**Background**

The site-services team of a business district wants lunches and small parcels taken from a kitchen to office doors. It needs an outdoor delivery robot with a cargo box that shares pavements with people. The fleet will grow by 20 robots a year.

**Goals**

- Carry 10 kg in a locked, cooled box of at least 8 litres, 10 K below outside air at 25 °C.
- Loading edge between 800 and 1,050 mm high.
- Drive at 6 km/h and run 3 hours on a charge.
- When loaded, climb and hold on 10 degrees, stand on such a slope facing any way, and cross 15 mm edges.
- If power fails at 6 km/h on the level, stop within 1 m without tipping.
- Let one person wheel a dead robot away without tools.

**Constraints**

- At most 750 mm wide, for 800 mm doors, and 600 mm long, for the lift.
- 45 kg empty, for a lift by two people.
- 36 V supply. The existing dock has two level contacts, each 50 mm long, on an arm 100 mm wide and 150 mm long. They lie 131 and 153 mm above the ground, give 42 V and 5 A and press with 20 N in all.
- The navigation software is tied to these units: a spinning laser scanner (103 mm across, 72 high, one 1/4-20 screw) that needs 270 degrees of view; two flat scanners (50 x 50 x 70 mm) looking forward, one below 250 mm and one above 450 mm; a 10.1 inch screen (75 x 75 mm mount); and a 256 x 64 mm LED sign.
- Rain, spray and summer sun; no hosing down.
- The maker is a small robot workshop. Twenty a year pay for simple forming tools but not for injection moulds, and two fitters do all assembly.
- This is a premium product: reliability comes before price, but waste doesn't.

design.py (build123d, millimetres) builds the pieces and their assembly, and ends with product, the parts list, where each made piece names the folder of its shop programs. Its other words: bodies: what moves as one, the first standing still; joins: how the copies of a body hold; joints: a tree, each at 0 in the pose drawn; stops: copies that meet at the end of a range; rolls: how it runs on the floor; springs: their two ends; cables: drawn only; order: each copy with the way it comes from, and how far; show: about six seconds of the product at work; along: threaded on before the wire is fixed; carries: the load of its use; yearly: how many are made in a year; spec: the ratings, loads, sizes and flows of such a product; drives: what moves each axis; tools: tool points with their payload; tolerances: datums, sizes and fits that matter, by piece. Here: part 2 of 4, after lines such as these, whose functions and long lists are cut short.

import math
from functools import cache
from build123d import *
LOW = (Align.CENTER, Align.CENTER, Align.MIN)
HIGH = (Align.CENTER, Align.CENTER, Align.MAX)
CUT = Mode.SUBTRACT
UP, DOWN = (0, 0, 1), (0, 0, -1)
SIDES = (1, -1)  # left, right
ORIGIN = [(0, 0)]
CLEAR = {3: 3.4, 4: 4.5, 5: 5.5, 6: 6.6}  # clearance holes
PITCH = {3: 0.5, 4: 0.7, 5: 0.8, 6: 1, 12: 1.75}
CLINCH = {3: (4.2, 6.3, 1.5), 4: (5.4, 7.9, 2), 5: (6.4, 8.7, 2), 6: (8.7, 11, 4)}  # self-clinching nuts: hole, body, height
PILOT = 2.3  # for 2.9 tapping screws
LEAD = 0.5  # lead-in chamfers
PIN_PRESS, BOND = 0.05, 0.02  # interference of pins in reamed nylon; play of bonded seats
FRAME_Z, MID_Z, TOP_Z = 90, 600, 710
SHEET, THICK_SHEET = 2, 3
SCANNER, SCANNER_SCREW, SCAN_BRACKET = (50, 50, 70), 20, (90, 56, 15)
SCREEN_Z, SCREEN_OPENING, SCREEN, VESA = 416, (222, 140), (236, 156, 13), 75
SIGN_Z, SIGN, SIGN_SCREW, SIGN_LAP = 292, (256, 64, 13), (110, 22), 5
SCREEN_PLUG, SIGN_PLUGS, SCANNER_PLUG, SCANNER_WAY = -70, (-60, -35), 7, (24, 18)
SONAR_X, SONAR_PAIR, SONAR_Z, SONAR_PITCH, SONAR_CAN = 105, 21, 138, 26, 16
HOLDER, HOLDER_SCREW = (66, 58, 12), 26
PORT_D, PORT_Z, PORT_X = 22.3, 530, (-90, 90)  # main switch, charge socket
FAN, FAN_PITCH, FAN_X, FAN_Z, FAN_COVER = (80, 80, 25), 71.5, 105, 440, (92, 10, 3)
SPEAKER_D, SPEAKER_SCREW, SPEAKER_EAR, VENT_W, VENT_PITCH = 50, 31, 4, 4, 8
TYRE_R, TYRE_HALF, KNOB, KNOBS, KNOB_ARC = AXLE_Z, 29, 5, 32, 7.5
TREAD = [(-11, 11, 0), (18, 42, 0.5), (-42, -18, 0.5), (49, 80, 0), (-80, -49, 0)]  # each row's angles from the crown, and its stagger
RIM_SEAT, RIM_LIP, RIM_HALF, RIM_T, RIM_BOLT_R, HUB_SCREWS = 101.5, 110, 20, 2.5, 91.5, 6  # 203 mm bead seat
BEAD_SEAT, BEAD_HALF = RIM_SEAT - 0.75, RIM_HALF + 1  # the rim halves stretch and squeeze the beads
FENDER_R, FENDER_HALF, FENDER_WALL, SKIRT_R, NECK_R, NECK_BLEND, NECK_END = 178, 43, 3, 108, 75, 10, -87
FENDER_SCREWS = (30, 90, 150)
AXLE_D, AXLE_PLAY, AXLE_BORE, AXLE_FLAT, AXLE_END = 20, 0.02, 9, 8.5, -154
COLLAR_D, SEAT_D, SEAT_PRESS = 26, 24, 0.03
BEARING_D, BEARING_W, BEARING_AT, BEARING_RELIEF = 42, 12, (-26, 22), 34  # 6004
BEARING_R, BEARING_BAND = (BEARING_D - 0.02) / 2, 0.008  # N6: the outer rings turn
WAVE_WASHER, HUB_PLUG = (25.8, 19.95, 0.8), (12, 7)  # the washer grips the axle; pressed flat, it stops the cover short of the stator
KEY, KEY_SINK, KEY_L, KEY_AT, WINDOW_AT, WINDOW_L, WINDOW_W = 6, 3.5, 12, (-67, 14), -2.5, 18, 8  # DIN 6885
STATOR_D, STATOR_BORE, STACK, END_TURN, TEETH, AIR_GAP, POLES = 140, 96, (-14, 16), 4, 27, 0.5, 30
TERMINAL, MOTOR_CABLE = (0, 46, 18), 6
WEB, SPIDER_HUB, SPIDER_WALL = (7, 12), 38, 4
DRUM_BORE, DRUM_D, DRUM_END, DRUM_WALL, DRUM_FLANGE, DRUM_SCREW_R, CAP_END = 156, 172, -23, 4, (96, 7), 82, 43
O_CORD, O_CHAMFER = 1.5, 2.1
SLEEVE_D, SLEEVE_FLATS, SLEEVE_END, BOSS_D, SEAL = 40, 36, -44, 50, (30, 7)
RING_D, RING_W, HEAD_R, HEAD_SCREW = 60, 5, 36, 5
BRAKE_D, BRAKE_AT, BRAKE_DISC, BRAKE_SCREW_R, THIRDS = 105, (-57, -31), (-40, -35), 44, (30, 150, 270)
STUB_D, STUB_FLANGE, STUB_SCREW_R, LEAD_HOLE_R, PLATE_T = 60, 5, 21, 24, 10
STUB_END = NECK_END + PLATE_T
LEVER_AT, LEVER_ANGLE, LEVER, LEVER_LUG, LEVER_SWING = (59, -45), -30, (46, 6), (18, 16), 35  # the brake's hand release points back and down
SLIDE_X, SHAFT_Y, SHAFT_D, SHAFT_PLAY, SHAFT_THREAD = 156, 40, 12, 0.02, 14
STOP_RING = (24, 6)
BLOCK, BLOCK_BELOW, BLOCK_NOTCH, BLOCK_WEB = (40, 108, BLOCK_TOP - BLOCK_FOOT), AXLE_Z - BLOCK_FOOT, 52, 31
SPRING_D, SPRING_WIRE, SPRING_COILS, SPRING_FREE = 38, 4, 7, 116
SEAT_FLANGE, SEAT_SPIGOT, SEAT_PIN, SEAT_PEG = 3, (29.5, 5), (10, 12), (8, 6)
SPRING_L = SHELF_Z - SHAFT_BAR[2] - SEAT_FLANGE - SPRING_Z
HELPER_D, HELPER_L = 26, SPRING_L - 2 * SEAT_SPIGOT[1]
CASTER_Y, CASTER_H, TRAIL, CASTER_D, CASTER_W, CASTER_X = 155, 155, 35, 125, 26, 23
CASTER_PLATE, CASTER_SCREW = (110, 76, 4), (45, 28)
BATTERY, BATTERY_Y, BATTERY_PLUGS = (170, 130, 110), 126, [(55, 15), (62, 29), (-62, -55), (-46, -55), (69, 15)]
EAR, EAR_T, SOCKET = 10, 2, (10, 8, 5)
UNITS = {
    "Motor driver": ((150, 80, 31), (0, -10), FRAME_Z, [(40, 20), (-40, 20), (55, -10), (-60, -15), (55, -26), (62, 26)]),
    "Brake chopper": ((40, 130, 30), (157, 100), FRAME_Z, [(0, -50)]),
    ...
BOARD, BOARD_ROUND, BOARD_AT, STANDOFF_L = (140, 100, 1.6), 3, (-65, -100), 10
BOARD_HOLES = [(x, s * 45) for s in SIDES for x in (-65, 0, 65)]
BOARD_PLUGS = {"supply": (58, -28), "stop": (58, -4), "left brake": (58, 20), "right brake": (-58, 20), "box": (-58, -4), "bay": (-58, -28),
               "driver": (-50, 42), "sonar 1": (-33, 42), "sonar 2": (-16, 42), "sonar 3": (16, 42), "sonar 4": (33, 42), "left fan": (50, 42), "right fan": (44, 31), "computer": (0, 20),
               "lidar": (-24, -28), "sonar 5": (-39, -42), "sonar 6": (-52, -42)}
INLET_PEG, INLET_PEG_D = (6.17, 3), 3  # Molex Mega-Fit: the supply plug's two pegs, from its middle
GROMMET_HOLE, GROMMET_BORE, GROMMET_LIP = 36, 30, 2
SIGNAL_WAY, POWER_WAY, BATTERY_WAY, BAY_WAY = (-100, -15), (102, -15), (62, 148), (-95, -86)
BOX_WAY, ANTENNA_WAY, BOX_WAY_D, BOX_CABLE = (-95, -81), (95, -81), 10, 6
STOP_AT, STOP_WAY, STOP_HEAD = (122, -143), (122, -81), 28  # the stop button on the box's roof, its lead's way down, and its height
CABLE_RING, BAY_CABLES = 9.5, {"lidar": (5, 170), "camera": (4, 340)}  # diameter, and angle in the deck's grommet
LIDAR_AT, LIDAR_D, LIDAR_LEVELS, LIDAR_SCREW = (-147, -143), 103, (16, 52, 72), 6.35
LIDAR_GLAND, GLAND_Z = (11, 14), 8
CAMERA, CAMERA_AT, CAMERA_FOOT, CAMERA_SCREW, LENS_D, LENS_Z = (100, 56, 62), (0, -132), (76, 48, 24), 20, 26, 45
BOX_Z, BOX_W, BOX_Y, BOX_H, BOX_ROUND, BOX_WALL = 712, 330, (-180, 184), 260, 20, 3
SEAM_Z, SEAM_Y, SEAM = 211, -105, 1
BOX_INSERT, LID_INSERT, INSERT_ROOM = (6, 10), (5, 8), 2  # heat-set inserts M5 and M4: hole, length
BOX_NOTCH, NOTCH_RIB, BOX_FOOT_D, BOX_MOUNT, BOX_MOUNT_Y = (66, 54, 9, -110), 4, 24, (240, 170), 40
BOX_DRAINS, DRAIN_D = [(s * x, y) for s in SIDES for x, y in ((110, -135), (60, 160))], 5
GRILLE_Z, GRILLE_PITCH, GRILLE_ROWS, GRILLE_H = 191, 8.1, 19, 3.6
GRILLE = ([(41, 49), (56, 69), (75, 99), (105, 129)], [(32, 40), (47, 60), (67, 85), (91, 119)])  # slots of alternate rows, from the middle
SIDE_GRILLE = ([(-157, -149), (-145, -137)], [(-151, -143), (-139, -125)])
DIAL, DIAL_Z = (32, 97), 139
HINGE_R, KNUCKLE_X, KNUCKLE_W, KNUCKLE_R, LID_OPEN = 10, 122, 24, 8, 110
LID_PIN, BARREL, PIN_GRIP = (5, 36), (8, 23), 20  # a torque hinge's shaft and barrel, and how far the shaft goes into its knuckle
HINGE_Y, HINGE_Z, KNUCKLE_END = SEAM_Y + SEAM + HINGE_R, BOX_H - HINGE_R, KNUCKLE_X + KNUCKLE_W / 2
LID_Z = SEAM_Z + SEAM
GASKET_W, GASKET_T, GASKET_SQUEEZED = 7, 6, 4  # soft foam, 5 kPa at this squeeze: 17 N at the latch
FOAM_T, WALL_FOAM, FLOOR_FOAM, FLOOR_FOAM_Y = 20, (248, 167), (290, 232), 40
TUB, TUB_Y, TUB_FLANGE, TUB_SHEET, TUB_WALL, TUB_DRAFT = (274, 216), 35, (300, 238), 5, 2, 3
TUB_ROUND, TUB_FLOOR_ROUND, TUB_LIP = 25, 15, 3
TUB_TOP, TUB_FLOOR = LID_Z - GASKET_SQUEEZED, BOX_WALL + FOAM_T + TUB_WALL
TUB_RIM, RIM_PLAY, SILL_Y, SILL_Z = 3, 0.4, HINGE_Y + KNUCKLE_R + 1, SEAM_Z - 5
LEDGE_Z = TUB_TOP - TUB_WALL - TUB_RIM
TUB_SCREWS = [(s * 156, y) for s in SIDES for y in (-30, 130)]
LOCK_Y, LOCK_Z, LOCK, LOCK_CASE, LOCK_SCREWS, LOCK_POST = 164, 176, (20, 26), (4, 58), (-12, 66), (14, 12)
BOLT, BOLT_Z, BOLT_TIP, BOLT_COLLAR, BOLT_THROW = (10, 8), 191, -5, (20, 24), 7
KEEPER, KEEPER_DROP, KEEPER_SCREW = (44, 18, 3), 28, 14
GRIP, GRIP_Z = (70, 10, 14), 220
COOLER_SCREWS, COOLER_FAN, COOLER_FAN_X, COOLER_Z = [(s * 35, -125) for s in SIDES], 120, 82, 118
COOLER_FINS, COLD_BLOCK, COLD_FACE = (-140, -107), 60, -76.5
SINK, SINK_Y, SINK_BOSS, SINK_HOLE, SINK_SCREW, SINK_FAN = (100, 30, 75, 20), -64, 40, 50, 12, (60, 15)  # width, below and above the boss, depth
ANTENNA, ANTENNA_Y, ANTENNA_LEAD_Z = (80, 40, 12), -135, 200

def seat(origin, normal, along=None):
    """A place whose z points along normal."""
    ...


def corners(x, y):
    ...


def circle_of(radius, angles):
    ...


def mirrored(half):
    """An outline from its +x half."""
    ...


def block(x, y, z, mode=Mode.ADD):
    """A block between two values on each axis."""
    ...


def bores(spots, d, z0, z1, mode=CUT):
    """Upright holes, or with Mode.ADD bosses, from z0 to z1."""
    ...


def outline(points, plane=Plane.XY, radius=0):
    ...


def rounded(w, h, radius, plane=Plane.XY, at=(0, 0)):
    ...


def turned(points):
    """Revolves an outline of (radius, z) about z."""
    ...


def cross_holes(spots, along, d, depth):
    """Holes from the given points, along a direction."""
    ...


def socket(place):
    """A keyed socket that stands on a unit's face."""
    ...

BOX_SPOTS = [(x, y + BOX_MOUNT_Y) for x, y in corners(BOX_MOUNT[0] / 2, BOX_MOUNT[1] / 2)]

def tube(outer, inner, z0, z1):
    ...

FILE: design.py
def make_wheel_spring():
    return tube(SPRING_D, SPRING_D - 2 * SPRING_WIRE, 0, SPRING_L)


SEAT_FACE, PEG_R = SEAT_FLANGE + SEAT_SPIGOT[1], (SEAT_PEG[0] - BOND) / 2
SEAT_END = SEAT_FACE + SEAT_PIN[1]
SEAT_OUT = [(PEG_R - LEAD, -SEAT_PEG[1]), (PEG_R, LEAD - SEAT_PEG[1]), (PEG_R, 0), (SPRING_D / 2, 0), (SPRING_D / 2, SEAT_FLANGE), (SEAT_SPIGOT[0] / 2, SEAT_FLANGE), (SEAT_SPIGOT[0] / 2, SEAT_FACE - LEAD),
            (SEAT_SPIGOT[0] / 2 - LEAD, SEAT_FACE), (SEAT_PIN[0] / 2, SEAT_FACE), (SEAT_PIN[0] / 2, SEAT_END - 1), (SEAT_PIN[0] / 2 - 1, SEAT_END)]


def make_spring_seat():
    """Its spigot centres the coil, and its pin the cellular buffer."""
    with BuildPart() as plug:
        turned([(0, -SEAT_PEG[1]), *SEAT_OUT, (0, SEAT_END)])
    return plug.part


def make_droop_stop():
    return tube(STOP_RING[0], SHAFT_D - 0.4, 0, STOP_RING[1])


# ---------------------------------------------------------------- wheels: z outward along the axle from the wheel's middle, y up

INNER_SEAT, OUTER_SEAT = [(z, z + BEARING_W) for z in BEARING_AT]
SHANK_R, PRESS_R = (AXLE_D - AXLE_PLAY) / 2, (SEAT_D + SEAT_PRESS) / 2  # g6: the inner rings stand still, and slide on
COLLAR_AT = INNER_SEAT[1] + WAVE_WASHER[2]
AXLE_OUT = [(SHANK_R - 1, AXLE_END), (SHANK_R, AXLE_END + 1), (SHANK_R, COLLAR_AT), (COLLAR_D / 2, COLLAR_AT), (COLLAR_D / 2, WEB[0]), (PRESS_R, WEB[0]), (PRESS_R, OUTER_SEAT[0] - LEAD),
            (PRESS_R - LEAD, OUTER_SEAT[0]), (SHANK_R, OUTER_SEAT[0]), (SHANK_R, OUTER_SEAT[1] - 1), (SHANK_R - 1, OUTER_SEAT[1])]
KEY_SEAT = KEY - 0.02  # P9
KEY_FLOORS = (AXLE_D / 2 - KEY_SINK, SEAT_D / 2 - KEY_SINK)
FLAT_END = AXLE_END + BLOCK[0] + 1


def axle_slot(z, length, width, floor):
    with BuildSketch(Plane((0, floor, z), UP, (0, 1, 0))) as slot:
        SlotOverall(length, width)
    return slot.sketch


def make_axle():
    with BuildPart() as axle:
        turned([(AXLE_BORE / 2, AXLE_END), *AXLE_OUT, (AXLE_BORE / 2, OUTER_SEAT[1])])
        block((-AXLE_D, AXLE_D), (-AXLE_D, -AXLE_FLAT), (AXLE_END, FLAT_END), CUT)
        for z, floor in zip(KEY_AT, KEY_FLOORS):
            extrude(axle_slot(z, KEY_L, KEY_SEAT, floor), KEY, mode=CUT)
        extrude(axle_slot(WINDOW_AT, WINDOW_L, WINDOW_W, 0), COLLAR_D, mode=CUT)  # the motor cable comes out here
    return axle.part


def keyway_top(bore):
    return bore / 2 + KEY - KEY_SINK + 0.3


def keyway(bore, z0, z1):
    block((-KEY / 2, KEY / 2), (0, keyway_top(bore)), (z0, z1), CUT)


SPIDER_R, SPIDER_END = (STATOR_BORE - 0.04) / 2, OUTER_SEAT[0] - 1
SPIDER_OUT = [(STATOR_BORE / 2 + 2, STACK[0] - 2), (STATOR_BORE / 2 + 2, STACK[0]), (SPIDER_R, STACK[0]), (SPIDER_R, WEB[1] - LEAD), (SPIDER_R - LEAD, WEB[1]),
              (SPIDER_HUB / 2, WEB[1]), (SPIDER_HUB / 2, SPIDER_END - LEAD), (SPIDER_HUB / 2 - LEAD, SPIDER_END)]
SPIDER_IN = [(STATOR_BORE / 2 - SPIDER_WALL, STACK[0] - 2), (STATOR_BORE / 2 - SPIDER_WALL, WEB[0]), (SEAT_D / 2 + LEAD, WEB[0]), (SEAT_D / 2, WEB[0] + LEAD), (SEAT_D / 2, SPIDER_END)]
HEAD_SPOTS = [(s * HEAD_SCREW, -HEAD_R) for s in SIDES]
SPIDER_WAYS, SPIDER_WAY_D = circle_of(31.5, (30, 90, 150, 210, 330)), 22


def make_stator_carrier():
    with BuildPart() as carrier:
        turned(SPIDER_OUT + SPIDER_IN[::-1])
        keyway(SEAT_D, WEB[0], SPIDER_END)
        bores(HEAD_SPOTS, CLEAR[3], *WEB)
        bores(SPIDER_WAYS, SPIDER_WAY_D, *WEB)
    return carrier.part


HUB_ANGLES = [360 * k / HUB_SCREWS for k in range(HUB_SCREWS)]
COVER_SPOTS, RIM_SPOTS = circle_of(DRUM_SCREW_R, HUB_ANGLES), circle_of(RIM_BOLT_R, [a + 180 / HUB_SCREWS for a in HUB_ANGLES])
DRUM_R, DRUM_FACE, COVER_THREAD = DRUM_D / 2 - 0.1, OUTER_SEAT[0] + DRUM_WALL, 9
SHELL_OUT = [(DRUM_R, DRUM_END), (DRUM_R, -RIM_T - DRUM_FLANGE[1]), (DRUM_FLANGE[0], -RIM_T - DRUM_FLANGE[1]), (DRUM_FLANGE[0], -RIM_T - LEAD), (DRUM_FLANGE[0] - LEAD, -RIM_T),
             (DRUM_R, -RIM_T), (DRUM_R, DRUM_FACE - 3), (DRUM_R - 3, DRUM_FACE), (BOSS_D / 2 + 12, DRUM_FACE), (BOSS_D / 2, CAP_END)]
SHELL_IN = [(DRUM_BORE / 2 + O_CHAMFER, DRUM_END), (DRUM_BORE / 2, DRUM_END + O_CHAMFER), (DRUM_BORE / 2, STACK[1] + 1), (DRUM_BORE / 2 - 4, STACK[1] + 1), (DRUM_BORE / 2 - 4, OUTER_SEAT[0]),
            (BEARING_R + LEAD, OUTER_SEAT[0]), (BEARING_R, OUTER_SEAT[0] + LEAD), (BEARING_R, OUTER_SEAT[1]), (BEARING_RELIEF / 2, OUTER_SEAT[1]), (BEARING_RELIEF / 2, OUTER_SEAT[1] + 1)]


def make_hub_shell():
    """The thread in its cap takes a jack screw whose 9 mm nose runs in the axle: it centres the magnets and lets them down over the stator, and draws them off again."""
    with BuildPart() as shell:
        turned([*SHELL_OUT, (0, CAP_END), (0, SHELL_IN[-1][1]), *SHELL_IN[::-1]])
        bores(ORIGIN, HUB_PLUG[0], OUTER_SEAT[1], CAP_END)
        bores(COVER_SPOTS, 4, DRUM_END, DRUM_END + COVER_THREAD)
        bores(COVER_SPOTS, 4 - PITCH[4], DRUM_END, DRUM_END + COVER_THREAD + 3)
        bores(RIM_SPOTS, 5, -RIM_T - DRUM_FLANGE[1], -RIM_T)
    return shell.part


COVER_FACE, SPIGOT_R, SPIGOT_END, BOSS_R, FLATS_END = INNER_SEAT[0], (DRUM_BORE - 0.12) / 2, STACK[0] - END_TURN - 1, (BOSS_D - 0.04) / 2, BRAKE_AT[1] + 1
COVER_OUT = [(SLEEVE_D / 2 - LEAD, SLEEVE_END), (SLEEVE_D / 2, SLEEVE_END + LEAD), (SLEEVE_D / 2, FLATS_END), (BOSS_D / 2 + 3, FLATS_END), (BOSS_D / 2 + 7, COVER_FACE), (DRUM_R - LEAD, COVER_FACE),
             (DRUM_R, COVER_FACE + LEAD), (DRUM_R, DRUM_END), (SPIGOT_R, DRUM_END), (SPIGOT_R, SPIGOT_END - LEAD), (SPIGOT_R - LEAD, SPIGOT_END), (BOSS_R, SPIGOT_END), (BOSS_R, INNER_SEAT[1] - LEAD), (BOSS_R - LEAD, INNER_SEAT[1])]
COVER_IN = [(SEAL[0] / 2 + LEAD, SLEEVE_END), (SEAL[0] / 2, SLEEVE_END + LEAD), (SEAL[0] / 2, SLEEVE_END + SEAL[1]), (AXLE_D / 2 + 1, SLEEVE_END + SEAL[1]), (AXLE_D / 2 + 1, INNER_SEAT[0] - 1),
            (BEARING_RELIEF / 2, INNER_SEAT[0] - 1), (BEARING_RELIEF / 2, INNER_SEAT[0]), (BEARING_R, INNER_SEAT[0]), (BEARING_R, INNER_SEAT[1] - LEAD), (BEARING_R + LEAD, INNER_SEAT[1])]


def make_hub_cover():
    """Two flats on its sleeve drive the brake disc."""
    with BuildPart() as cover:
        turned(COVER_OUT + COVER_IN[::-1])
        with Locations(*[(s * (SLEEVE_FLATS + SLEEVE_D) / 2, 0, SLEEVE_END) for s in SIDES]):
            Box(SLEEVE_D, SLEEVE_D, FLATS_END - SLEEVE_END, align=LOW, mode=CUT)
        bores(COVER_SPOTS, CLEAR[4], COVER_FACE, DRUM_END)
    return cover.part


STUB_OUT = [(STUB_D / 2 - LEAD, STUB_END), (STUB_D / 2, STUB_END + LEAD), (STUB_D / 2, BRAKE_AT[0] - STUB_FLANGE), (BRAKE_D / 2, BRAKE_AT[0] - STUB_FLANGE), (BRAKE_D / 2, BRAKE_AT[0] - LEAD), (BRAKE_D / 2 - LEAD, BRAKE_AT[0])]
STUB_IN = [(AXLE_D / 2, STUB_END), (AXLE_D / 2, BRAKE_AT[0] - LEAD), (AXLE_D / 2 + LEAD, BRAKE_AT[0])]
BRAKE_SPOTS, STUB_SPOTS, SET_SCREW_AT, STUB_THREAD = circle_of(BRAKE_SCREW_R, THIRDS), circle_of(STUB_SCREW_R, THIRDS), STUB_END + 7, 11


def make_brake_stub():
    """Keyed to the axle; it carries the brake's body and the fender plate."""
    with BuildPart() as stub:
        turned(STUB_OUT + STUB_IN[::-1])
        keyway(AXLE_D, STUB_END, BRAKE_AT[0])
        bores(BRAKE_SPOTS, CLEAR[5], STUB_END, BRAKE_AT[0])
        bores(STUB_SPOTS, 4, STUB_END, STUB_END + STUB_THREAD)
        bores(STUB_SPOTS, 4 - PITCH[4], STUB_END, BRAKE_AT[0])
        bores([(0, LEAD_HOLE_R)], CLEAR[5], STUB_END, BRAKE_AT[0])
        cross_holes([(0, 0, SET_SCREW_AT)], (1, 0, 0), 6, STUB_D)
    return stub.part


PLATE_R, PLATE_THREAD, CSK_D = NECK_R - FENDER_WALL, 8, 9


def make_fender_plate():
    with BuildPart() as plate:
        with BuildSketch():
            Circle(PLATE_R)
            Rectangle(2 * PLATE_R, PLATE_R, align=(Align.CENTER, Align.MIN), mode=Mode.INTERSECT)
            Circle(STUB_D / 2)
            fillet([v for v in vertices() if abs(v.Y) < 1e-6], 3)
            with Locations(*circle_of(50, (22, 62, 118, 158))):
                Circle(10, mode=CUT)
        extrude(amount=PLATE_T)
        bores([(0, 0)], AXLE_D + 1, 0, PLATE_T)
        bores([(0, LEAD_HOLE_R)], CLEAR[5], 0, PLATE_T)
        bores(STUB_SPOTS, CLEAR[4], 0, PLATE_T)
        with Locations(*STUB_SPOTS):
            Cone(CSK_D / 2, 0, CSK_D / 2, align=LOW, mode=CUT)
        for x, y in circle_of(1, FENDER_SCREWS):
            cross_holes([(x * PLATE_R, y * PLATE_R, PLATE_T / 2)], (-x, -y, 0), 4, PLATE_THREAD)
            cross_holes([(x * PLATE_R, y * PLATE_R, PLATE_T / 2)], (-x, -y, 0), 4 - PITCH[4], PLATE_THREAD + 2)
    return plate.part


def make_rim_half():
    inside = RIM_SEAT - RIM_T
    with BuildPart() as rim:
        with BuildSketch(Plane.XZ) as section:
            Polygon((DRUM_D / 2, 0), (RIM_SEAT, 0), (RIM_SEAT, RIM_HALF), (RIM_LIP, RIM_HALF), (RIM_LIP, RIM_HALF + RIM_T), (inside, RIM_HALF + RIM_T), (inside, RIM_T), (DRUM_D / 2, RIM_T), align=None)
            for spots, radius in ((((inside, RIM_T), (RIM_SEAT, RIM_HALF)), RIM_T), (((RIM_SEAT, 0), (inside, RIM_HALF + RIM_T)), 2 * RIM_T)):
                fillet([v for v in section.vertices() if (round(v.X, 3), round(v.Y, 3)) in spots], radius)
        revolve(axis=Axis.Z)
        bores(RIM_SPOTS, CLEAR[5], 0, RIM_T)
    return rim.part


def fender_line(inset):
    """The fender's section as (radius, z), from the outer skirt over the crown to the neck."""
    centre, half, blend = FENDER_R - FENDER_HALF, FENDER_HALF - inset, NECK_BLEND + inset
    knee = Vector(NECK_R + NECK_BLEND, -FENDER_HALF - NECK_BLEND)
    with BuildLine() as line:
        Line((SKIRT_R, half), (centre, half))
        ThreePointArc((centre, half), (centre + half, 0), (centre, -half))
        Line((centre, -half), (knee.X, -half))
        CenterArc(knee, blend, 90, 90)
        Line((NECK_R - inset, knee.Y), (NECK_R - inset, NECK_END))
    return line.line


def make_fender():
    with BuildPart() as fender:
        with BuildSketch(Plane.XZ):
            with BuildLine():
                add([fender_line(0), fender_line(FENDER_WALL)])
                Line((SKIRT_R, FENDER_HALF), (SKIRT_R, FENDER_HALF - FENDER_WALL))
                Line((NECK_R, NECK_END), (PLATE_R, NECK_END))
            make_face()
        revolve(axis=Axis.Z, revolution_arc=180)
        for x, y in circle_of(1, FENDER_SCREWS):
            cross_holes([(x * (NECK_R + 1), y * (NECK_R + 1), NECK_END + PLATE_T / 2)], (-x, -y, 0), CLEAR[4], FENDER_WALL + 2)
    return fender.part


def make_tyre():
    """12.5 x 2.75, foam-filled, with five staggered rows of knobs."""
    centre, pitch = TYRE_R - KNOB - TYRE_HALF, 360 / KNOBS
    with BuildPart() as tyre:
        with BuildSketch(Plane.XZ):
            with BuildLine():
                Polyline((RIM_LIP + LEAD, BEAD_HALF), (BEAD_SEAT + RIM_T, BEAD_HALF), (BEAD_SEAT, BEAD_HALF - RIM_T), (BEAD_SEAT, RIM_T - BEAD_HALF), (BEAD_SEAT + RIM_T, -BEAD_HALF), (RIM_LIP + LEAD, -BEAD_HALF))
                ThreePointArc((centre, TYRE_HALF), (centre + TYRE_HALF, 0), (centre, -TYRE_HALF))
                for s in SIDES:
                    Line((centre, s * TYRE_HALF), (RIM_LIP + LEAD + 3, s * (TYRE_HALF - 3)))
                    Line((RIM_LIP + LEAD + 3, s * (TYRE_HALF - 3)), (RIM_LIP + LEAD, s * BEAD_HALF))
            make_face()
        revolve(axis=Axis.Z)
        for start, end, shift in TREAD:
            top = [(centre + x, z) for x, z in circle_of(TYRE_HALF + KNOB, (start, (start + end) / 2, end))]
            root = [(centre + x, z) for x, z in circle_of(TYRE_HALF - 2, (end + 2, start - 2))]
            knob = extrude(outline(top + root, Plane.XZ), top[1][0] * math.radians(KNOB_ARC) / 2, both=True, mode=Mode.PRIVATE)
            with PolarLocations(0, KNOBS, shift * pitch - 90):
                add(knob)
    return tyre.part


def make_stator():
    """Laminated teeth with their coils and Hall sensors."""
    root, tip = STATOR_BORE / 2 + 5, STATOR_D / 2
    with BuildPart() as stator:
        with BuildSketch(Plane.XY.offset(STACK[0])):
            Circle(tip)
            with PolarLocations(tip, TEETH, 180 / TEETH):
                Rectangle(2 * (tip - root), 2, mode=CUT)
            Circle(STATOR_BORE / 2, mode=CUT)
        extrude(amount=STACK[1] - STACK[0])
        with Locations((0, 0, sum(STACK) / 2)), PolarLocations((root + tip) / 2 - 1, TEETH):
            Box(tip - root - 4, 9, STACK[1] - STACK[0] + 2 * END_TURN)
        block((-10, 10), (TERMINAL[1], root + 2), (STACK[1], STACK[1] + END_TURN))  # terminal board
    return stator.part


def make_magnet_ring():
    bore = STATOR_D / 2 + AIR_GAP
    with BuildPart() as ring:
        with BuildSketch(Plane.XY.offset(STACK[0] - 1)):
            Circle(DRUM_BORE / 2 - BOND)
            Circle(bore, mode=CUT)
            with PolarLocations(bore, POLES):
                Rectangle(6, 1.5, mode=CUT)
        extrude(amount=STACK[1] - STACK[0] + 2)
    return ring.part


def make_encoder_ring():
    return tube(RING_D, BOSS_D, SPIGOT_END, SPIGOT_END + RING_W)


def make_encoder_head():
    with BuildPart() as head:
        block((-9, 9), (-HEAD_R - 5, -RING_D / 2 - LEAD), (SPIGOT_END + 1, WEB[0]))
        bores(HEAD_SPOTS, 3, WEB[0] - 6, WEB[0])
    return head.part


LEVER_PIVOT = Rot(0, 0, LEVER_ANGLE) * Pos(LEVER_AT[0], 0, LEVER_AT[1])
ALONG, ACROSS = (Align.MIN, Align.CENTER, Align.CENTER), (90, 0, 0)


def make_brake_body():
    """Coil, springs, armature and counter plate."""
    near, far = BRAKE_DISC[0] - 0.2, BRAKE_DISC[1] + 0.2
    with BuildPart() as body:
        turned([(AXLE_D / 2 + 4, BRAKE_AT[0]), (BRAKE_D / 2, BRAKE_AT[0]), (BRAKE_D / 2, BRAKE_AT[1]), (SLEEVE_D / 2 + 6, BRAKE_AT[1]), (SLEEVE_D / 2 + 6, far), (BRAKE_SCREW_R + 1, far),
                (BRAKE_SCREW_R + 1, near), (SLEEVE_D / 2 + 2, near), (SLEEVE_D / 2 + 2, SLEEVE_END - 2), (AXLE_D / 2 + 4, SLEEVE_END - 2)])
        bores(BRAKE_SPOTS, 5, BRAKE_AT[0], BRAKE_AT[0] + 9)
        with Locations(LEVER_PIVOT):
            with Locations((0, 0, BRAKE_AT[0] - LEVER_AT[1])):
                Box(*LEVER_LUG, BRAKE_DISC[0] - BRAKE_AT[0] + 2, align=LOW)
            Cylinder(4.2, LEVER[1] + 0.2, rotation=ACROSS, mode=CUT)
            Cylinder(2.05, LEVER_LUG[1], rotation=ACROSS, mode=CUT)
            for angle in (0, LEVER_SWING):
                Box(LEVER[0], LEVER[1] + 0.2, LEVER[1], rotation=(0, angle, 0), align=ALONG, mode=CUT)
    return body.part


def make_brake_lever():
    """Pushed toward the body, its cam lifts the armature and stays over centre; a switch tells the board."""
    with BuildPart() as lever:
        Box(LEVER[0], LEVER[1], LEVER[1], align=ALONG)
        Cylinder(4, LEVER[1], rotation=ACROSS)
        Cylinder(2, LEVER_LUG[1], rotation=ACROSS)
        with Locations((LEVER[0], 0, 0)):
            Cylinder(5, LEVER_LUG[1], rotation=ACROSS)
    return lever.part


def make_brake_disc():
    with BuildPart() as disc:
        with BuildSketch(Plane.XY.offset(BRAKE_DISC[0])):
            Circle(SLEEVE_D / 2 + 0.02)
            Rectangle(SLEEVE_FLATS + 0.04, 2 * SLEEVE_D, mode=Mode.INTERSECT)
            hole = faces()[0]
            Circle(BRAKE_SCREW_R)
            add(hole, mode=CUT)
        extrude(amount=BRAKE_DISC[1] - BRAKE_DISC[0])
    return disc.part


def make_lip_seal():
    skin = SEAL[0] / 2 + 0.1  # its rubber skin is oversize
    with BuildPart() as seal:
        turned([(skin, 0), (skin, SEAL[1]), (AXLE_D / 2 + 1, SEAL[1]), (AXLE_D / 2 - 0.2, 2), (AXLE_D / 2 + 1, 1), (AXLE_D / 2 + 2, 5), (SEAL[0] / 2 - 1.5, 5), (SEAL[0] / 2 - 1.5, 0)])
    return seal.part


def make_axle_seal():
    """Closes the bore round the motor cable, and takes its pull."""
    plug, cord = AXLE_BORE / 2 + 0.3, MOTOR_CABLE / 2
    with BuildPart() as seal:
        turned([(cord, -2), (plug + 2, -2), (plug + 2, 0), (plug, 0), (plug, 10), (plug - 0.6, 12), (cord, 12)])
    return seal.part


def make_window_bush():
    floor = AXLE_BORE / 2 + 1
    with BuildPart() as bush:
        extrude(axle_slot(WINDOW_AT, WINDOW_L + 0.3, WINDOW_W + 0.3, floor), COLLAR_D / 2 - floor)
        extrude(axle_slot(WINDOW_AT, WINDOW_L - 1.6, WINDOW_W - 1.6, floor), COLLAR_D / 2 - floor, mode=CUT)
    return bush.part


def make_o_ring():
    with BuildPart() as ring:
        Torus((DRUM_BORE - 1 + O_CORD) / 2, O_CORD / 2)
    return ring.part


def make_key():
    with BuildPart() as key:
        extrude(axle_slot(0, KEY_L, KEY, 0), KEY)
    return key.part


# ---------------------------------------------------------------- box: z up from its underside

LOCK_SPOTS, KEEPER_SPOTS = [(x, LOCK_Y) for x in LOCK_SCREWS], [(s * KEEPER_SCREW, LOCK_Y) for s in SIDES]
SINK_SPOTS = [(s * SINK_SCREW, COOLER_Z) for s in SIDES]


def box_body(inset):
    with BuildPart() as body:
        block((inset - BOX_W / 2, BOX_W / 2 - inset), (BOX_Y[0] + inset, BOX_Y[1] - inset), (inset, BOX_H - inset))
        fillet(body.edges(), BOX_ROUND - inset)
    return body.part


def box_notch(inset):
    """The grip under the front edge."""
    low, high, height, back = BOX_NOTCH
    with BuildPart() as notch:
        extrude(outline(mirrored([(low + inset, -1), (high + inset / 2, height + inset)]), Plane.XZ.offset(-back - inset)), back + inset - BOX_Y[0] + 1)
        if not inset:
            block((-NOTCH_RIB / 2, NOTCH_RIB / 2), (BOX_Y[0] - 1, back), (-1, height), CUT)
    return notch.part


def rim_outline(z, front, play=RIM_PLAY):
    """What fits inside the box's walls, behind front."""
    half, front, rear = BOX_W / 2 - BOX_WALL - play, front + play, BOX_Y[1] - BOX_WALL - play
    with BuildSketch(Plane.XY.offset(z)) as rim:
        with Locations((0, (front + rear) / 2)):
            Rectangle(2 * half, rear - front)
        fillet(rim.vertices().group_by(Axis.Y)[-1], BOX_ROUND - BOX_WALL - play)
    return rim.sketch


def make_box_shell():
    wide = (-BOX_W, BOX_W)
    with BuildPart() as room:
        add(box_body(BOX_WALL))
        add(box_notch(BOX_WALL), mode=CUT)
        block(wide, (SEAM_Y - BOX_WALL - 2, BOX_Y[1]), (SILL_Z, BOX_H), CUT)
    with BuildPart() as shell:
        add(box_body(0))
        add([box_notch(0), room.part], mode=CUT)
        block(wide, (SEAM_Y, BOX_Y[1] + 1), (SEAM_Z, BOX_H + 1), CUT)
        extrude(rim_outline(SILL_Z - 1, SILL_Y, 0), BOX_H, mode=CUT)
        with Locations(Pos(0, HINGE_Y, HINGE_Z) * Rot(LID_OPEN, 0, 0)):  # the open lid leans on this face
            Box(BOX_W + 2, 4 * HINGE_R, 2 * HINGE_R, align=(Align.CENTER, Align.MIN, Align.CENTER), mode=CUT)
        for s in SIDES:
            x = (s * KNUCKLE_X - KNUCKLE_W / 2, s * KNUCKLE_X + KNUCKLE_W / 2)
            block(x, (SEAM_Y - 1, HINGE_Y), (HINGE_Z - KNUCKLE_R, HINGE_Z + KNUCKLE_R / 2))
            with Locations(seat((x[0], HINGE_Y, HINGE_Z), (1, 0, 0))):
                Cylinder(KNUCKLE_R, KNUCKLE_W, align=LOW)
                Cylinder((LID_PIN[0] - PIN_PRESS) / 2, KNUCKLE_W, align=LOW, mode=CUT)
        with Locations(*[(x + math.copysign(1, x), y, LEDGE_Z) for x, y in TUB_SCREWS]):
            Box(12, 10, 12, align=HIGH)
        bores(TUB_SCREWS, PILOT, LEDGE_Z - 12, LEDGE_Z)
        for x in LOCK_SCREWS:
            block((x - LOCK_POST[0] / 2, x + LOCK_POST[0] / 2), (LOCK_Y - LOCK_POST[0] / 2, BOX_Y[1] - 1), (LOCK_Z - LOCK_POST[1], LOCK_Z))
        bores(LOCK_SPOTS, LID_INSERT[0], LOCK_Z - LID_INSERT[1] - INSERT_ROOM, LOCK_Z)
        foot, hole = TOP_Z - BOX_Z, BOX_INSERT[1] + INSERT_ROOM
        bores(BOX_SPOTS, BOX_FOOT_D, foot, 0, Mode.ADD)
        bores(BOX_SPOTS, 14, 0, foot + hole + BOX_WALL, Mode.ADD)
        bores(BOX_SPOTS, BOX_INSERT[0], foot, foot + hole)
        bores(COOLER_SCREWS, CLEAR[4], 0, BOX_NOTCH[2] + BOX_WALL)
        bores([BOX_WAY, ANTENNA_WAY, STOP_WAY], BOX_WAY_D, 0, BOX_WALL)
        bores([STOP_AT], PORT_D, BOX_H - BOX_WALL, BOX_H)
        bores(BOX_DRAINS, DRAIN_D, 0, BOX_WALL)
        with BuildSketch(Plane.XZ.offset(-BOX_Y[0])):
            for row in range(GRILLE_ROWS):
                for a, b in GRILLE[row % 2]:
                    with Locations(*[(s * (a + b) / 2, GRILLE_Z - row * GRILLE_PITCH) for s in SIDES]):
                        SlotOverall(b - a, GRILLE_H)
            add(rounded(DIAL[0] + 0.6, DIAL[1] + 0.6, 2, at=(0, DIAL_Z)))
        extrude(amount=-BOX_WALL, mode=CUT)
        with BuildSketch(Plane.YZ):
            for row in range(GRILLE_ROWS):
                for a, b in SIDE_GRILLE[row % 2]:
                    with Locations(((a + b) / 2, GRILLE_Z - row * GRILLE_PITCH)):
                        SlotOverall(b - a, GRILLE_H)
        extrude(amount=BOX_W, both=True, mode=CUT)
    return shell.part


def tub_form(outset, size):
    """What lies under a skin that is outset from the tub's inner face: a slab with the tub's hollow."""
    top, floor = TUB_TOP - outset, TUB_FLOOR - outset
    with BuildPart() as form:
        block((-size[0] / 2, size[0] / 2), (TUB_Y - size[1] / 2, TUB_Y + size[1] / 2), (0, top))
        mouth = rounded(TUB[0] + 2 * outset, TUB[1] + 2 * outset, TUB_ROUND + outset, Plane.XY.offset(top), (0, TUB_Y))
        extrude(mouth, top - floor, DOWN, taper=TUB_DRAFT, mode=CUT)
        fillet(form.edges().filter_by_position(Axis.Z, floor - 0.01, floor + 0.01), TUB_FLOOR_ROUND + outset)
        fillet(form.faces().sort_by(Axis.Z)[-1].inner_wires()[0].edges(), TUB_LIP - outset)
    return form.part


def make_box_liner():
    """A seamless tub that wipes clean."""
    with BuildPart() as liner:
        add(tub_form(0, TUB_FLANGE))
        add(tub_form(TUB_WALL, TUB_FLANGE), mode=CUT)
        cross_holes([(0, COLD_FACE, COOLER_Z)], (0, 1, 0), SINK_HOLE, SINK_Y - COLD_FACE)
    return liner.part


def make_liner_rim():
    with BuildPart() as rim:
        extrude(rim_outline(0, SILL_Y), TUB_RIM)
        extrude(rounded(TUB[0] + 2 * TUB_LIP + 1, TUB[1] + 2 * TUB_LIP + 1, TUB_ROUND + TUB_LIP, at=(0, TUB_Y)), TUB_RIM, mode=CUT)
        extrude(rounded(2 * KEEPER[2], 2 * KEEPER[1] + 2, 1, at=(0, LOCK_Y + KEEPER[1] / 2)), TUB_RIM, mode=CUT)
        bores(TUB_SCREWS, CLEAR[3], 0, TUB_RIM)
    return rim.part


def lid_reach(inset, low):
    """All that lies behind the seam, rounded about the hinge."""
    with BuildPart() as reach:
        block((-BOX_W, BOX_W), (SEAM_Y + SEAM + inset, BOX_Y[1] + 1), (low, BOX_H + 1))
        block((-BOX_W, BOX_W), (SEAM_Y, HINGE_Y), (HINGE_Z, BOX_H + 1), CUT)
        with Locations(seat((0, HINGE_Y, HINGE_Z), (1, 0, 0))):
            Cylinder(HINGE_R - inset, 2 * BOX_W)
    return reach.part


def lid_grip(wall):
    """The finger recess in the lid's rear face."""
    width, depth, height = GRIP
    with BuildPart() as grip:
        extrude(rounded(width + 2 * wall, height + 2 * wall, 4 + wall, Plane.XZ.offset(-BOX_Y[1]), (0, GRIP_Z + height / 2)), depth + wall)
    return grip.part


def knuckle_ways(wall, z0, z1):
    """The lid comes straight down over the shell's knuckles."""
    half = KNUCKLE_W / 2 + LEAD + wall
    for s in SIDES:
        block((s * KNUCKLE_X - half, s * KNUCKLE_X + half), (SEAM_Y - 1, SILL_Y + 1 + wall), (z0, z1), CUT)

def make_lid():
    with BuildPart() as room:
        add(box_body(BOX_WALL))
        add(lid_reach(BOX_WALL, SEAM_Z), mode=Mode.INTERSECT)
        with Locations(*[(s * (KNUCKLE_X + 15), HINGE_Y, HINGE_Z) for s in SIDES]):
            Box(90, 30, 30, mode=CUT)
        knuckle_ways(BOX_WALL, LID_Z + SHEET, BOX_H)
        bores(BOX_SPOTS, 8, LID_Z + SHEET, BOX_H)
        bores(KEEPER_SPOTS, 12, LID_Z + SHEET, BOX_H)
        add(lid_grip(BOX_WALL), mode=CUT)
    with BuildPart() as lid:
        add(box_body(0))
        add(lid_reach(0, LID_Z), mode=Mode.INTERSECT)
        add([room.part, lid_grip(0)], mode=CUT)
        with Locations((0, SEAM_Y + SEAM, LID_Z)):  # clears the shell as it swings
            Box(BOX_W + 2, 3, 3, rotation=(45, 0, 0), mode=CUT)
        knuckle_ways(0, SEAM_Z, BOX_H + 1)
        for s in SIDES:  # blind toward the middle, so that the hinges can't be driven through
            cross_holes([(s * KNUCKLE_END, HINGE_Y, HINGE_Z)], (s, 0, 0), BARREL[0] - PIN_PRESS, BOX_W / 2 - KNUCKLE_END)
        bores(BOX_SPOTS, PILOT, LID_Z, LID_Z + 12)
        bores(KEEPER_SPOTS, LID_INSERT[0], LID_Z, LID_Z + SHEET + LID_INSERT[1] + INSERT_ROOM)
    return lid.part


def make_lid_plate():
    with BuildPart() as plate:
        extrude(rim_outline(0, SEAM_Y + SEAM + BOX_WALL), SHEET)
        knuckle_ways(0, 0, SHEET)
        bores(BOX_SPOTS, CLEAR[3], 0, SHEET)
        bores(KEEPER_SPOTS, CLEAR[4], 0, SHEET)
    return plate.part


def make_lid_gasket():
    with BuildPart() as gasket:
        for outset, mode in ((TUB_LIP + GASKET_W, Mode.ADD), (TUB_LIP, CUT)):
            extrude(rounded(TUB[0] + 2 * outset, TUB[1] + 2 * outset, TUB_ROUND + outset), GASKET_T, mode=mode)
    return gasket.part


def make_wall_foam():
    with BuildPart() as foam:
        extrude(rounded(*WALL_FOAM, 3), FOAM_T)
    return foam.part


def make_floor_foam():
    """Under the tub, which stands on it with 2 kPa at full load, and in the lid."""
    with BuildPart() as foam:
        extrude(rounded(*FLOOR_FOAM, 3, at=(0, FLOOR_FOAM_Y)), FOAM_T)
        bores(BOX_SPOTS, 16, 0, FOAM_T)
    return foam.part


def make_front_foam():
    """A bulkhead that parts the cooler's hot air from the tub; x across, y up."""
    half = BOX_W / 2 - BOX_WALL
    with BuildPart() as foam:
        block((-half, half), (BOX_WALL, SILL_Z), (0, FOAM_T))
        fillet(foam.edges().filter_by(Axis.Z).group_by(Axis.Y)[0], BOX_ROUND - BOX_WALL)
        extrude(rounded(COLD_BLOCK, COLD_BLOCK, 3, at=(0, COOLER_Z)), FOAM_T, mode=CUT)
        for x, _ in (ANTENNA_WAY, STOP_WAY):
            extrude(rounded(BOX_CABLE + 1, 32, 3, at=(x, SILL_Z)), FOAM_T, mode=CUT)
    return foam.part


def make_rear_foam():
    """x across, y up."""
    half, low = BOX_W / 2 - BOX_WALL - FOAM_T, BOX_WALL + FOAM_T
    with BuildPart() as foam:
        block((-half, half), (low, SILL_Z - TUB_RIM), (0, FOAM_T))
        block((LOCK_SCREWS[0] - 10, LOCK_SCREWS[1] + 10), (LOCK_Z - LOCK_POST[1] - 2, SILL_Z), (0, FOAM_T), CUT)
    return foam.part


def make_control_board():
    x, y = BOARD_PLUGS["supply"]
    with BuildPart() as board:
        extrude(rounded(*BOARD[:2], BOARD_ROUND), BOARD[2])
        bores(BOARD_HOLES, 3.2, 0, BOARD[2])
        bores([(x + s * INLET_PEG[0], y + INLET_PEG[1]) for s in SIDES], INLET_PEG_D, 0, BOARD[2])
    return board.part


# ---------------------------------------------------------------- bought parts

def shank(d, length):
    return [(0, -length), (d / 2 - PITCH[d] / 2, -length), (d / 2, PITCH[d] / 2 - length)]


def key_socket(d, top, depth):
    with BuildSketch(Plane.XY.offset(top)) as hexagon:
        RegularPolygon(d / 2, 6, major_radius=False)
    extrude(hexagon.sketch, -depth, mode=CUT)


@cache
def make_cap_screw(d, length):
    head = {4: 3.5, 5: 4.25, 6: 5}[d]
    with BuildPart() as screw:
        turned([*shank(d, length), (d / 2, 0), (head, 0), (head, 0.9 * d), (head - 0.1 * d, d), (0, d)])
        key_socket(d - 1, d, 0.55 * d)
    return screw.part


@cache
def make_button_screw(d, length):
    head, height = {3: 2.85, 4: 3.8, 5: 4.75, 6: 5.25}[d], 0.55 * d
    with BuildPart() as screw:
        turned([*shank(d, length), (d / 2, 0), (head, 0), (head, 0.15 * height), (0.8 * head, 0.62 * height), (0.47 * head, height), (0, height)])
        key_socket({3: 2, 4: 2.5, 5: 3, 6: 4}[d], height, 0.6 * height)
    return screw.part


def make_countersunk_screw(d, length):
    with BuildPart() as screw:
        turned([*shank(d, length), (d / 2, -0.62 * d), (1.12 * d, 0), (0, 0)])
        key_socket(2.5, 0, 1.8)
    return screw.part


def make_set_screw(d, length):
    with BuildPart() as screw:
        turned([*shank(d, length), (d / 2, 0), (0, 0)])
        key_socket(d / 2, 0, 3.5)
    return screw.part


@cache
def make_tapping_screw():
    with BuildPart() as screw:
        turned([(0, -9.5), (0.3, -9.5), (1.45, -7.2), (1.45, 0), (2.75, 0), (2.75, 1.4), (1.8, 2.4), (0, 2.4)])
    return screw.part


def make_lidar_screw():
    with BuildPart() as screw:
        turned([(0, -8), (LIDAR_SCREW / 2, -8), (LIDAR_SCREW / 2, 0), (5.5, 0), (5.5, 1), (2.6, 3.3), (0, 3.3)])
        key_socket(4, 3.3, 2)
    return screw.part


def make_pin(d, length):
    with BuildPart() as pin:
        Cylinder(d / 2, length, align=LOW)
        chamfer(pin.edges().filter_by(GeomType.CIRCLE), d / 10)
    return pin.part


def make_clinch_nut(d):
    hole, body, height = CLINCH[d]
    with BuildPart() as nut:
        turned([(d / 2, -0.9), (hole / 2, -0.9), (hole / 2, 0), (body / 2, 0), (body / 2, height), (d / 2, height)])
    return nut.part


def make_lock_nut():
    with BuildPart() as nut:
        add(make_spacer(4, 3.2, 7))
        turned([(2, 3.2), (3.3, 3.2), (3.3, 4.5), (2.8, 5), (2, 5)])
    return nut.part


def make_slot_nut():
    """Its origin lies on the profile's face, x along the slot."""
    with BuildPart() as nut:
        extrude(outline(mirrored([(2.9, -0.4), (2.9, -2), (5.7, -2), (5.7, -3), (3.2, -5.5)]), Plane.YZ), 5, both=True)
        bores([(0, 0)], 5, -6, 0)
        with Locations((3.8, 0, -5.4)):  # the sprung ball that keeps it where it is put
            Sphere(1.1)
    return nut.part


def make_spacer(d, length, flats):
    with BuildPart() as spacer:
        with BuildSketch():
            RegularPolygon(flats / 2, 6, major_radius=False)
            Circle(d / 2, mode=CUT)
        extrude(amount=length)
    return spacer.part


def make_board_standoff():
    with BuildPart() as standoff:
        add(make_spacer(3, STANDOFF_L, 5.5))
        bores([(0, 0)], 3, -5, 2, Mode.ADD)
    return standoff.part


def make_helper_spring():
    return tube(HELPER_D, SEAT_PIN[0] + 0.4, 0, HELPER_L)


def make_grommet(hole, bore, sheet):
    lip = hole / 2 + min(GROMMET_LIP, hole / 12)
    with BuildPart() as grommet:
        turned([(bore / 2, -1.5), (hole / 2, -1.5), (lip, 0), (hole / 2, 0), (hole / 2, sheet), (lip, sheet), (hole / 2, sheet + 1.5), (bore / 2, sheet + 1.5)])
    return grommet.part


def make_deck_grommet():
    """It closes round each cable, so that no rain runs down onto the board."""
    with BuildPart() as grommet:
        add(make_grommet(GROMMET_HOLE, GROMMET_BORE, SHEET))
        bores(ORIGIN, GROMMET_BORE, 0, SHEET, Mode.ADD)
        for d, angle in BAY_CABLES.values():
            bores(circle_of(CABLE_RING, [angle]), d, 0, SHEET)
        bores([(BOX_WAY[0] - BAY_WAY[0], BOX_WAY[1] - BAY_WAY[1])], BOX_CABLE, 0, SHEET)
    return grommet.part


def make_sink_grommet():
    """It seals round the cold sink's boss and its fan's lead."""
    with BuildPart() as grommet:
        add(make_grommet(SINK_HOLE, SINK_BOSS, TUB_WALL))
        bores([(0, (SINK_BOSS + SINK_HOLE) / 4)], 2, -2, TUB_WALL + 2)
    return grommet.part


def make_cased_unit(name):
    """A case with two mounting ears and its sockets."""
    (w, l, h), _, _, sockets = UNITS[name]
    with BuildPart() as unit:
        extrude(rounded(w, l, 3), h)
        extrude(rounded(min(w - 8, 40), l + 2 * EAR, 3), EAR_T)
        bores([(0, s * (l + EAR) / 2) for s in SIDES], CLEAR[4], 0, EAR_T)
        if name == "Computer":
            with Locations((0, 12, h)), GridLocations(12, 0, 14, 1):  # cooling fins
                Box(7, l - 36, 8, align=HIGH, mode=CUT)
        for x, y in sockets:
            socket(Pos(x, y, h))
    return unit.part


def make_battery():
    with BuildPart() as battery:
        extrude(rounded(*BATTERY[:2], 6), BATTERY[2])
        chamfer(battery.edges().group_by(Axis.Z)[0] + battery.edges().group_by(Axis.Z)[-1], 2)
        for x, y in BATTERY_PLUGS:
            socket(Pos(x, y, BATTERY[2]))
    return battery.part


RACE_D, RACE_H = 64, 9
RACE_Z = CASTER_H - CASTER_PLATE[2] - RACE_H


def make_caster_plate():
    with BuildPart() as plate:
        extrude(rounded(*CASTER_PLATE[:2], 8, Plane.XY.offset(CASTER_H)), -CASTER_PLATE[2])
        bores([(0, 0)], RACE_D, RACE_Z, CASTER_H, Mode.ADD)
        bores([(0, 0)], 16.1, RACE_Z, CASTER_H)
        bores([(0, 0)], 26, CASTER_H - 6, CASTER_H)
        bores(corners(*CASTER_SCREW), CLEAR[6], RACE_Z, CASTER_H)
    return plate.part


def make_caster_fork():
    axle, stem = CASTER_D / 2, CASTER_X - CASTER_W / 2 - 0.2
    with BuildPart() as fork:
        bores([(0, 0)], RACE_D, RACE_Z - RACE_H, RACE_Z - 0.05, Mode.ADD)
        bores([(0, 0)], 16, RACE_Z - 1, CASTER_H - 2, Mode.ADD)
        bores([(0, 0)], 24, CASTER_H - 5.95, CASTER_H - 2, Mode.ADD)
        extrude(outline([(-28, RACE_Z - 4), (28, RACE_Z - 4), (TRAIL + 18, axle - 16), (TRAIL - 20, axle - 16)], Plane.YZ, 3), stem, both=True)
        with Locations(seat((0, TRAIL, axle), (1, 0, 0))):
            Cylinder(6, 2 * CASTER_X + CASTER_W - 4)
            with Locations(*[(0, 0, s * (CASTER_X + CASTER_W / 2 - 2)) for s in SIDES]):
                Cylinder(10, 3.6)
    return fork.part


def make_caster_wheel():
    r, half = CASTER_D / 2, CASTER_W / 2
    side = [(6.05, half), (18, half), (20, 4), (r - 18, 4), (r - 16, half), (r - 5, half), (r, half - 6)]
    with BuildPart() as wheel:
        turned([(6.05, half - 4), (12, half - 4), (12, half), *side[1:], *[(x, -z) for x, z in reversed(side)]])
    return wheel.part


def make_screen():
    """Its face lies on z = 0."""
    with BuildPart() as screen:
        extrude(rounded(*SCREEN[:2], 4), -SCREEN[2])
        bores(corners(VESA / 2, VESA / 2), 4, -SCREEN[2], 8 - SCREEN[2])  # VESA 75
        socket(seat((SCREEN_PLUG, 0, -SCREEN[2]), DOWN))
    return screen.part


def make_sign():
    with BuildPart() as sign:
        Box(*SIGN, align=HIGH)
        bores(corners(*SIGN_SCREW), 3, -SIGN[2], 7 - SIGN[2])
        for x in SIGN_PLUGS:
            socket(seat((x, 0, -SIGN[2]), DOWN))
    return sign.part


def make_flat_scanner():
    with BuildPart() as scanner:
        extrude(rounded(*SCANNER[:2], 4), 34)
        turned([(0, 34), (23, 34), (23, 38), (21, 38), (19, SCANNER[2] - 6), (21, SCANNER[2] - 6), (21, SCANNER[2] - 2), (19, SCANNER[2]), (0, SCANNER[2])])
        bores([(s * SCANNER_SCREW, 0) for s in SIDES], 3, 0, 6)
        socket(seat((0, SCANNER[1] / 2, SCANNER_PLUG), (0, 1, 0), (1, 0, 0)))
    return scanner.part


def make_sonar():
    spots = [(0, s * SONAR_PITCH / 2) for s in SIDES]
    with BuildPart() as sonar:
        Box(20, 46, 1.6, align=HIGH)
        bores(spots, SONAR_CAN, 0, HOLDER[2], Mode.ADD)
        bores(spots, SONAR_CAN - 4, HOLDER[2] - 2, HOLDER[2])
        socket(seat((0, 0, -1.6), DOWN))
    return sonar.part


def make_lidar():
    r, (low, high, top) = LIDAR_D / 2, LIDAR_LEVELS
    with BuildPart() as lidar:
        turned([(0, 0), (r - 1, 0), (r, 1), (r, low), (r - 4, low), (r - 4, high), (r, high), (r, top - 4), (r - 1, top - 1), (r - 4, top), (0, top)])
        bores([(0, 0)], LIDAR_SCREW, 0, 8)  # 1/4-20
    return lidar.part


def make_lidar_window():
    return tube(LIDAR_D - 2, LIDAR_D - 8, *LIDAR_LEVELS[:2])


def make_lidar_gland():
    (d, length), bore = LIDAR_GLAND, BAY_CABLES["lidar"][0] / 2
    with BuildPart() as gland:
        turned([(bore, 0), (d / 2, 0), (d / 2, length / 3), (bore + 1, length), (bore, length)])
    return gland.part


def make_camera():
    with BuildPart() as camera:
        Box(*CAMERA, align=LOW)
        fillet(camera.edges().filter_by(Axis.Z), 10)
        fillet(camera.edges().group_by(Axis.Z)[0], 3)
        extrude(rounded(58, 14, 3, Plane.XZ.offset(CAMERA[1] / 2), (0, 16)), -1, mode=CUT)
        cross_holes([(0, -CAMERA[1] / 2, LENS_Z)], (0, 1, 0), 12, 8)
        bores([(s * CAMERA_SCREW, 0) for s in SIDES], 4, 0, 7)
        socket(seat((-30, CAMERA[1] / 2, 24), (0, 1, 0), (1, 0, 0)))
    return camera.part


def make_camera_lens():
    with BuildPart() as lens:
        turned([(5, -6), (6, -6), (6, 0), (LENS_D / 2, 0), (LENS_D / 2, 3), (LENS_D / 2 - 1, 4), (9, 4), (9, 1), (5, 1)])
    return lens.part


def fan_body(size, depth):
    """A square axial fan that stands on z = 0."""
    with BuildPart() as fan:
        extrude(rounded(size, size, 5), depth)
        bores([(0, 0)], size - 4, 0, depth)
        bores([(0, 0)], 0.4 * size, 2, depth, Mode.ADD)
        with Locations((0, 0, depth - 1)):
            for angle in (45, 135):
                Box(size, 3, 2, rotation=(0, 0, angle))
        with Locations((0, 0, depth / 2 - 1)), PolarLocations(0.3 * size, 7):
            Box(0.3 * size, 0.2 * size, 1.2, rotation=(35, 0, 0))
    return fan.part


def make_fan():
    with BuildPart() as fan:
        add(fan_body(FAN[0], FAN[2]))
        for radius in (22, 30):  # finger guard
            add(tube(2 * radius + 2, 2 * radius - 2, FAN[2] - 2, FAN[2]))
        bores(corners(FAN_PITCH / 2, FAN_PITCH / 2), CLEAR[4], 0, FAN[2])
    return fan.part


def make_fan_cover():
    """Its louvres fall outward."""
    size, depth, back = FAN_COVER
    with BuildPart() as cover:
        extrude(rounded(size, size, 6), depth)
        bores(ORIGIN, FAN[0] - 4, 0, back)
        with Locations(*[Pos(0, k * VENT_PITCH, depth / 2) * Rot(40, 0, 0) for k in range(-3, 4)]):
            Box(FAN_PITCH - 14, VENT_W, 2 * depth, mode=CUT)
        bores(corners(FAN_PITCH / 2, FAN_PITCH / 2), CLEAR[4], 0, back)
        bores(corners(FAN_PITCH / 2, FAN_PITCH / 2), 9, back, depth)
    return cover.part


def make_speaker():
    with BuildPart() as speaker:
        extrude(rounded(2 * SPEAKER_SCREW + 12, 14, 6), SPEAKER_EAR)
        turned([(0, 0), (SPEAKER_D / 2, 0), (SPEAKER_D / 2, 4), (15, 12), (15, 22), (0, 22)])
        Cone(SPEAKER_D / 2 - 3, 6, 7, align=LOW, mode=CUT)
        bores([(s * SPEAKER_SCREW, 0) for s in SIDES], CLEAR[4], 0, SPEAKER_EAR)
    return speaker.part


PORT_DEPTH, PORT_THREAD, PORT_NUT = 46, 22, 5


def panel_part(front):
    """A part for a 22.3 hole, with its face on z = 0."""
    with BuildPart() as part:
        turned([(0, -PORT_DEPTH), (10, -PORT_DEPTH), (10, -14), (PORT_THREAD / 2, -14), (PORT_THREAD / 2, 0), *front])
    return part.part


def make_stop_button():
    return panel_part([(15, 0), (15, 8), (9, 10), (9, 16), (20, 16), (20, 22), (14, 27), (0, STOP_HEAD)])


def make_main_switch():
    with BuildPart() as switch:
        add(panel_part([(15, 0), (15, 6), (13, 8), (0, 8)]))
        extrude(rounded(6, 24, 2, Plane.XY.offset(8)), 14)
    return switch.part


def make_charge_socket():
    return panel_part([(14, 0), (14, 5), (9, 5), (9, -8), (0, -8)])


def make_rear_sonar():
    return panel_part([(14, 0), (14, 3), (13, 4), (9, 4), (9, 3), (0, 3)])


SINK_BASE, SINK_THREAD = 4, 12


def make_cooler():
    """Cold block, thermoelectric modules, finned sink and two fans."""
    half, low, high = COOLER_FAN_X + COOLER_FAN / 2, COOLER_Z - 78, COOLER_Z + 78
    with BuildPart() as cooler:
        block((-half, half), COOLER_FINS, (low, high))
        with Locations(*[(0, COOLER_FINS[0], COOLER_Z + k * 12 + 6) for k in range(-6, 6)]):
            Box(2 * half, 2 * 26, 8, mode=CUT)
        extrude(rounded(COLD_BLOCK, COLD_BLOCK, 3, Plane.XZ.offset(-COLD_FACE), (0, COOLER_Z)), COLD_FACE - COOLER_FINS[1])
        cross_holes([(x, COLD_FACE, z) for x, z in SINK_SPOTS], (0, -1, 0), 4, SINK_THREAD)
        block((-45, 45), (COOLER_FINS[0], COOLER_FINS[1] - 3), (BOX_NOTCH[2] + BOX_WALL, low))
        block((-8, 8), COOLER_FINS, (low, high))
        with Locations(*[seat((s * COOLER_FAN_X, COOLER_FINS[0] - FAN[2], COOLER_Z), (0, 1, 0), (1, 0, 0)) for s in SIDES]):
            add(fan_body(COOLER_FAN, FAN[2]))
        bores(COOLER_SCREWS, 4, BOX_NOTCH[2], BOX_NOTCH[2] + BOX_WALL + 9)
    return cooler.part


def make_cold_sink():
    """Fins and a fan inside the tub. Its boss reaches through the wall, and is screwed to the cold block on heat paste."""
    (width, low, high, depth), (fan, fan_depth) = SINK, SINK_FAN
    with BuildPart() as sink:
        block((-width / 2, width / 2), (SINK_Y, SINK_Y + depth), (COOLER_Z - low, COOLER_Z + high))
        with Locations(*[(k * 8, SINK_Y + SINK_BASE, COOLER_Z) for k in range(-5, 6)]):
            Box(6, depth, 2 * high, align=(Align.CENTER, Align.MIN, Align.CENTER), mode=CUT)
        with Locations(seat((0, COLD_FACE, COOLER_Z), (0, 1, 0))):
            Cylinder(SINK_BOSS / 2, SINK_Y - COLD_FACE, align=LOW)
        with Locations(seat((0, SINK_Y + depth, COOLER_Z + high - fan / 2), (0, 1, 0), (1, 0, 0))):
            add(fan_body(fan, fan_depth))
            for radius in (17, 23):  # finger guard
                add(tube(2 * radius + 2, 2 * radius - 2, fan_depth - 2, fan_depth))
        cross_holes([(x, COLD_FACE, z) for x, z in SINK_SPOTS], (0, 1, 0), CLEAR[4], depth)
        cross_holes([(x, SINK_Y + SINK_BASE, z) for x, z in SINK_SPOTS], (0, 1, 0), 9, depth)
    return sink.part


def make_antenna():
    with BuildPart() as antenna:
        extrude(rounded(*ANTENNA[:2], 8), -ANTENNA[2])
    return antenna.part


def make_cooler_panel():
    """Its face lies on z = 0."""
    with BuildPart() as panel:
        extrude(rounded(*DIAL, 2), -BOX_WALL)
        extrude(rounded(DIAL[0] + 8, DIAL[1] + 8, 3, Plane.XY.offset(-BOX_WALL)), -6)
        extrude(rounded(22, 30, 1, at=(0, 20)), -0.4, mode=CUT)
        bores([(0, y) for y in (-8, -21, -34)], 9, -0.4, 0)
    return panel.part


def bolt_block(x, play, mode=Mode.ADD):
    """A length of the latch's bolt, or of its guide."""
    block(x, (-BOLT[0] / 2 - play, BOLT[0] / 2 + play), (BOLT_Z - play, BOLT_Z + BOLT[1] + play), mode)


def make_lid_lock():
    """The keeper comes down on the anvil beside its case, which holds the lid's switch."""
    (width, height), across = LOCK, (-LOCK[0] / 2, LOCK[0] / 2)
    with BuildPart() as lock:
        block(LOCK_CASE, across, (LOCK_Z, LOCK_Z + height))
        extrude(rounded(LOCK_SCREWS[1] - LOCK_SCREWS[0] + 12, width, 3, Plane.XY.offset(LOCK_Z), (sum(LOCK_SCREWS) / 2, 0)), EAR_T)
        block((-KEEPER[2], LOCK_CASE[0]), across, (LOCK_Z, LID_Z - KEEPER_DROP))
        bolt_block((LOCK_CASE[0], BOLT_COLLAR[0]), 0.1, CUT)
        bolt_block((BOLT_COLLAR[0], BOLT_COLLAR[1] + BOLT_THROW), 1.6, CUT)
        bores([(x, 0) for x in LOCK_SCREWS], CLEAR[4], LOCK_Z, LOCK_Z + EAR_T)
    return lock.part


def make_lock_bolt():
    """A spring in the latch throws it and a solenoid draws it back; the closing keeper pushes it aside on its 45 degree ramp."""
    top = BOLT_Z + BOLT[1]
    with BuildPart() as bolt:
        bolt_block((BOLT_TIP, BOLT_COLLAR[0]), 0)
        chamfer(bolt.edges().filter_by(Axis.Y).filter_by_position(Axis.Z, top, top).sort_by(Axis.X)[0], BOLT[1] - 1)
        bolt_block(BOLT_COLLAR, 1.5)
    return bolt.part
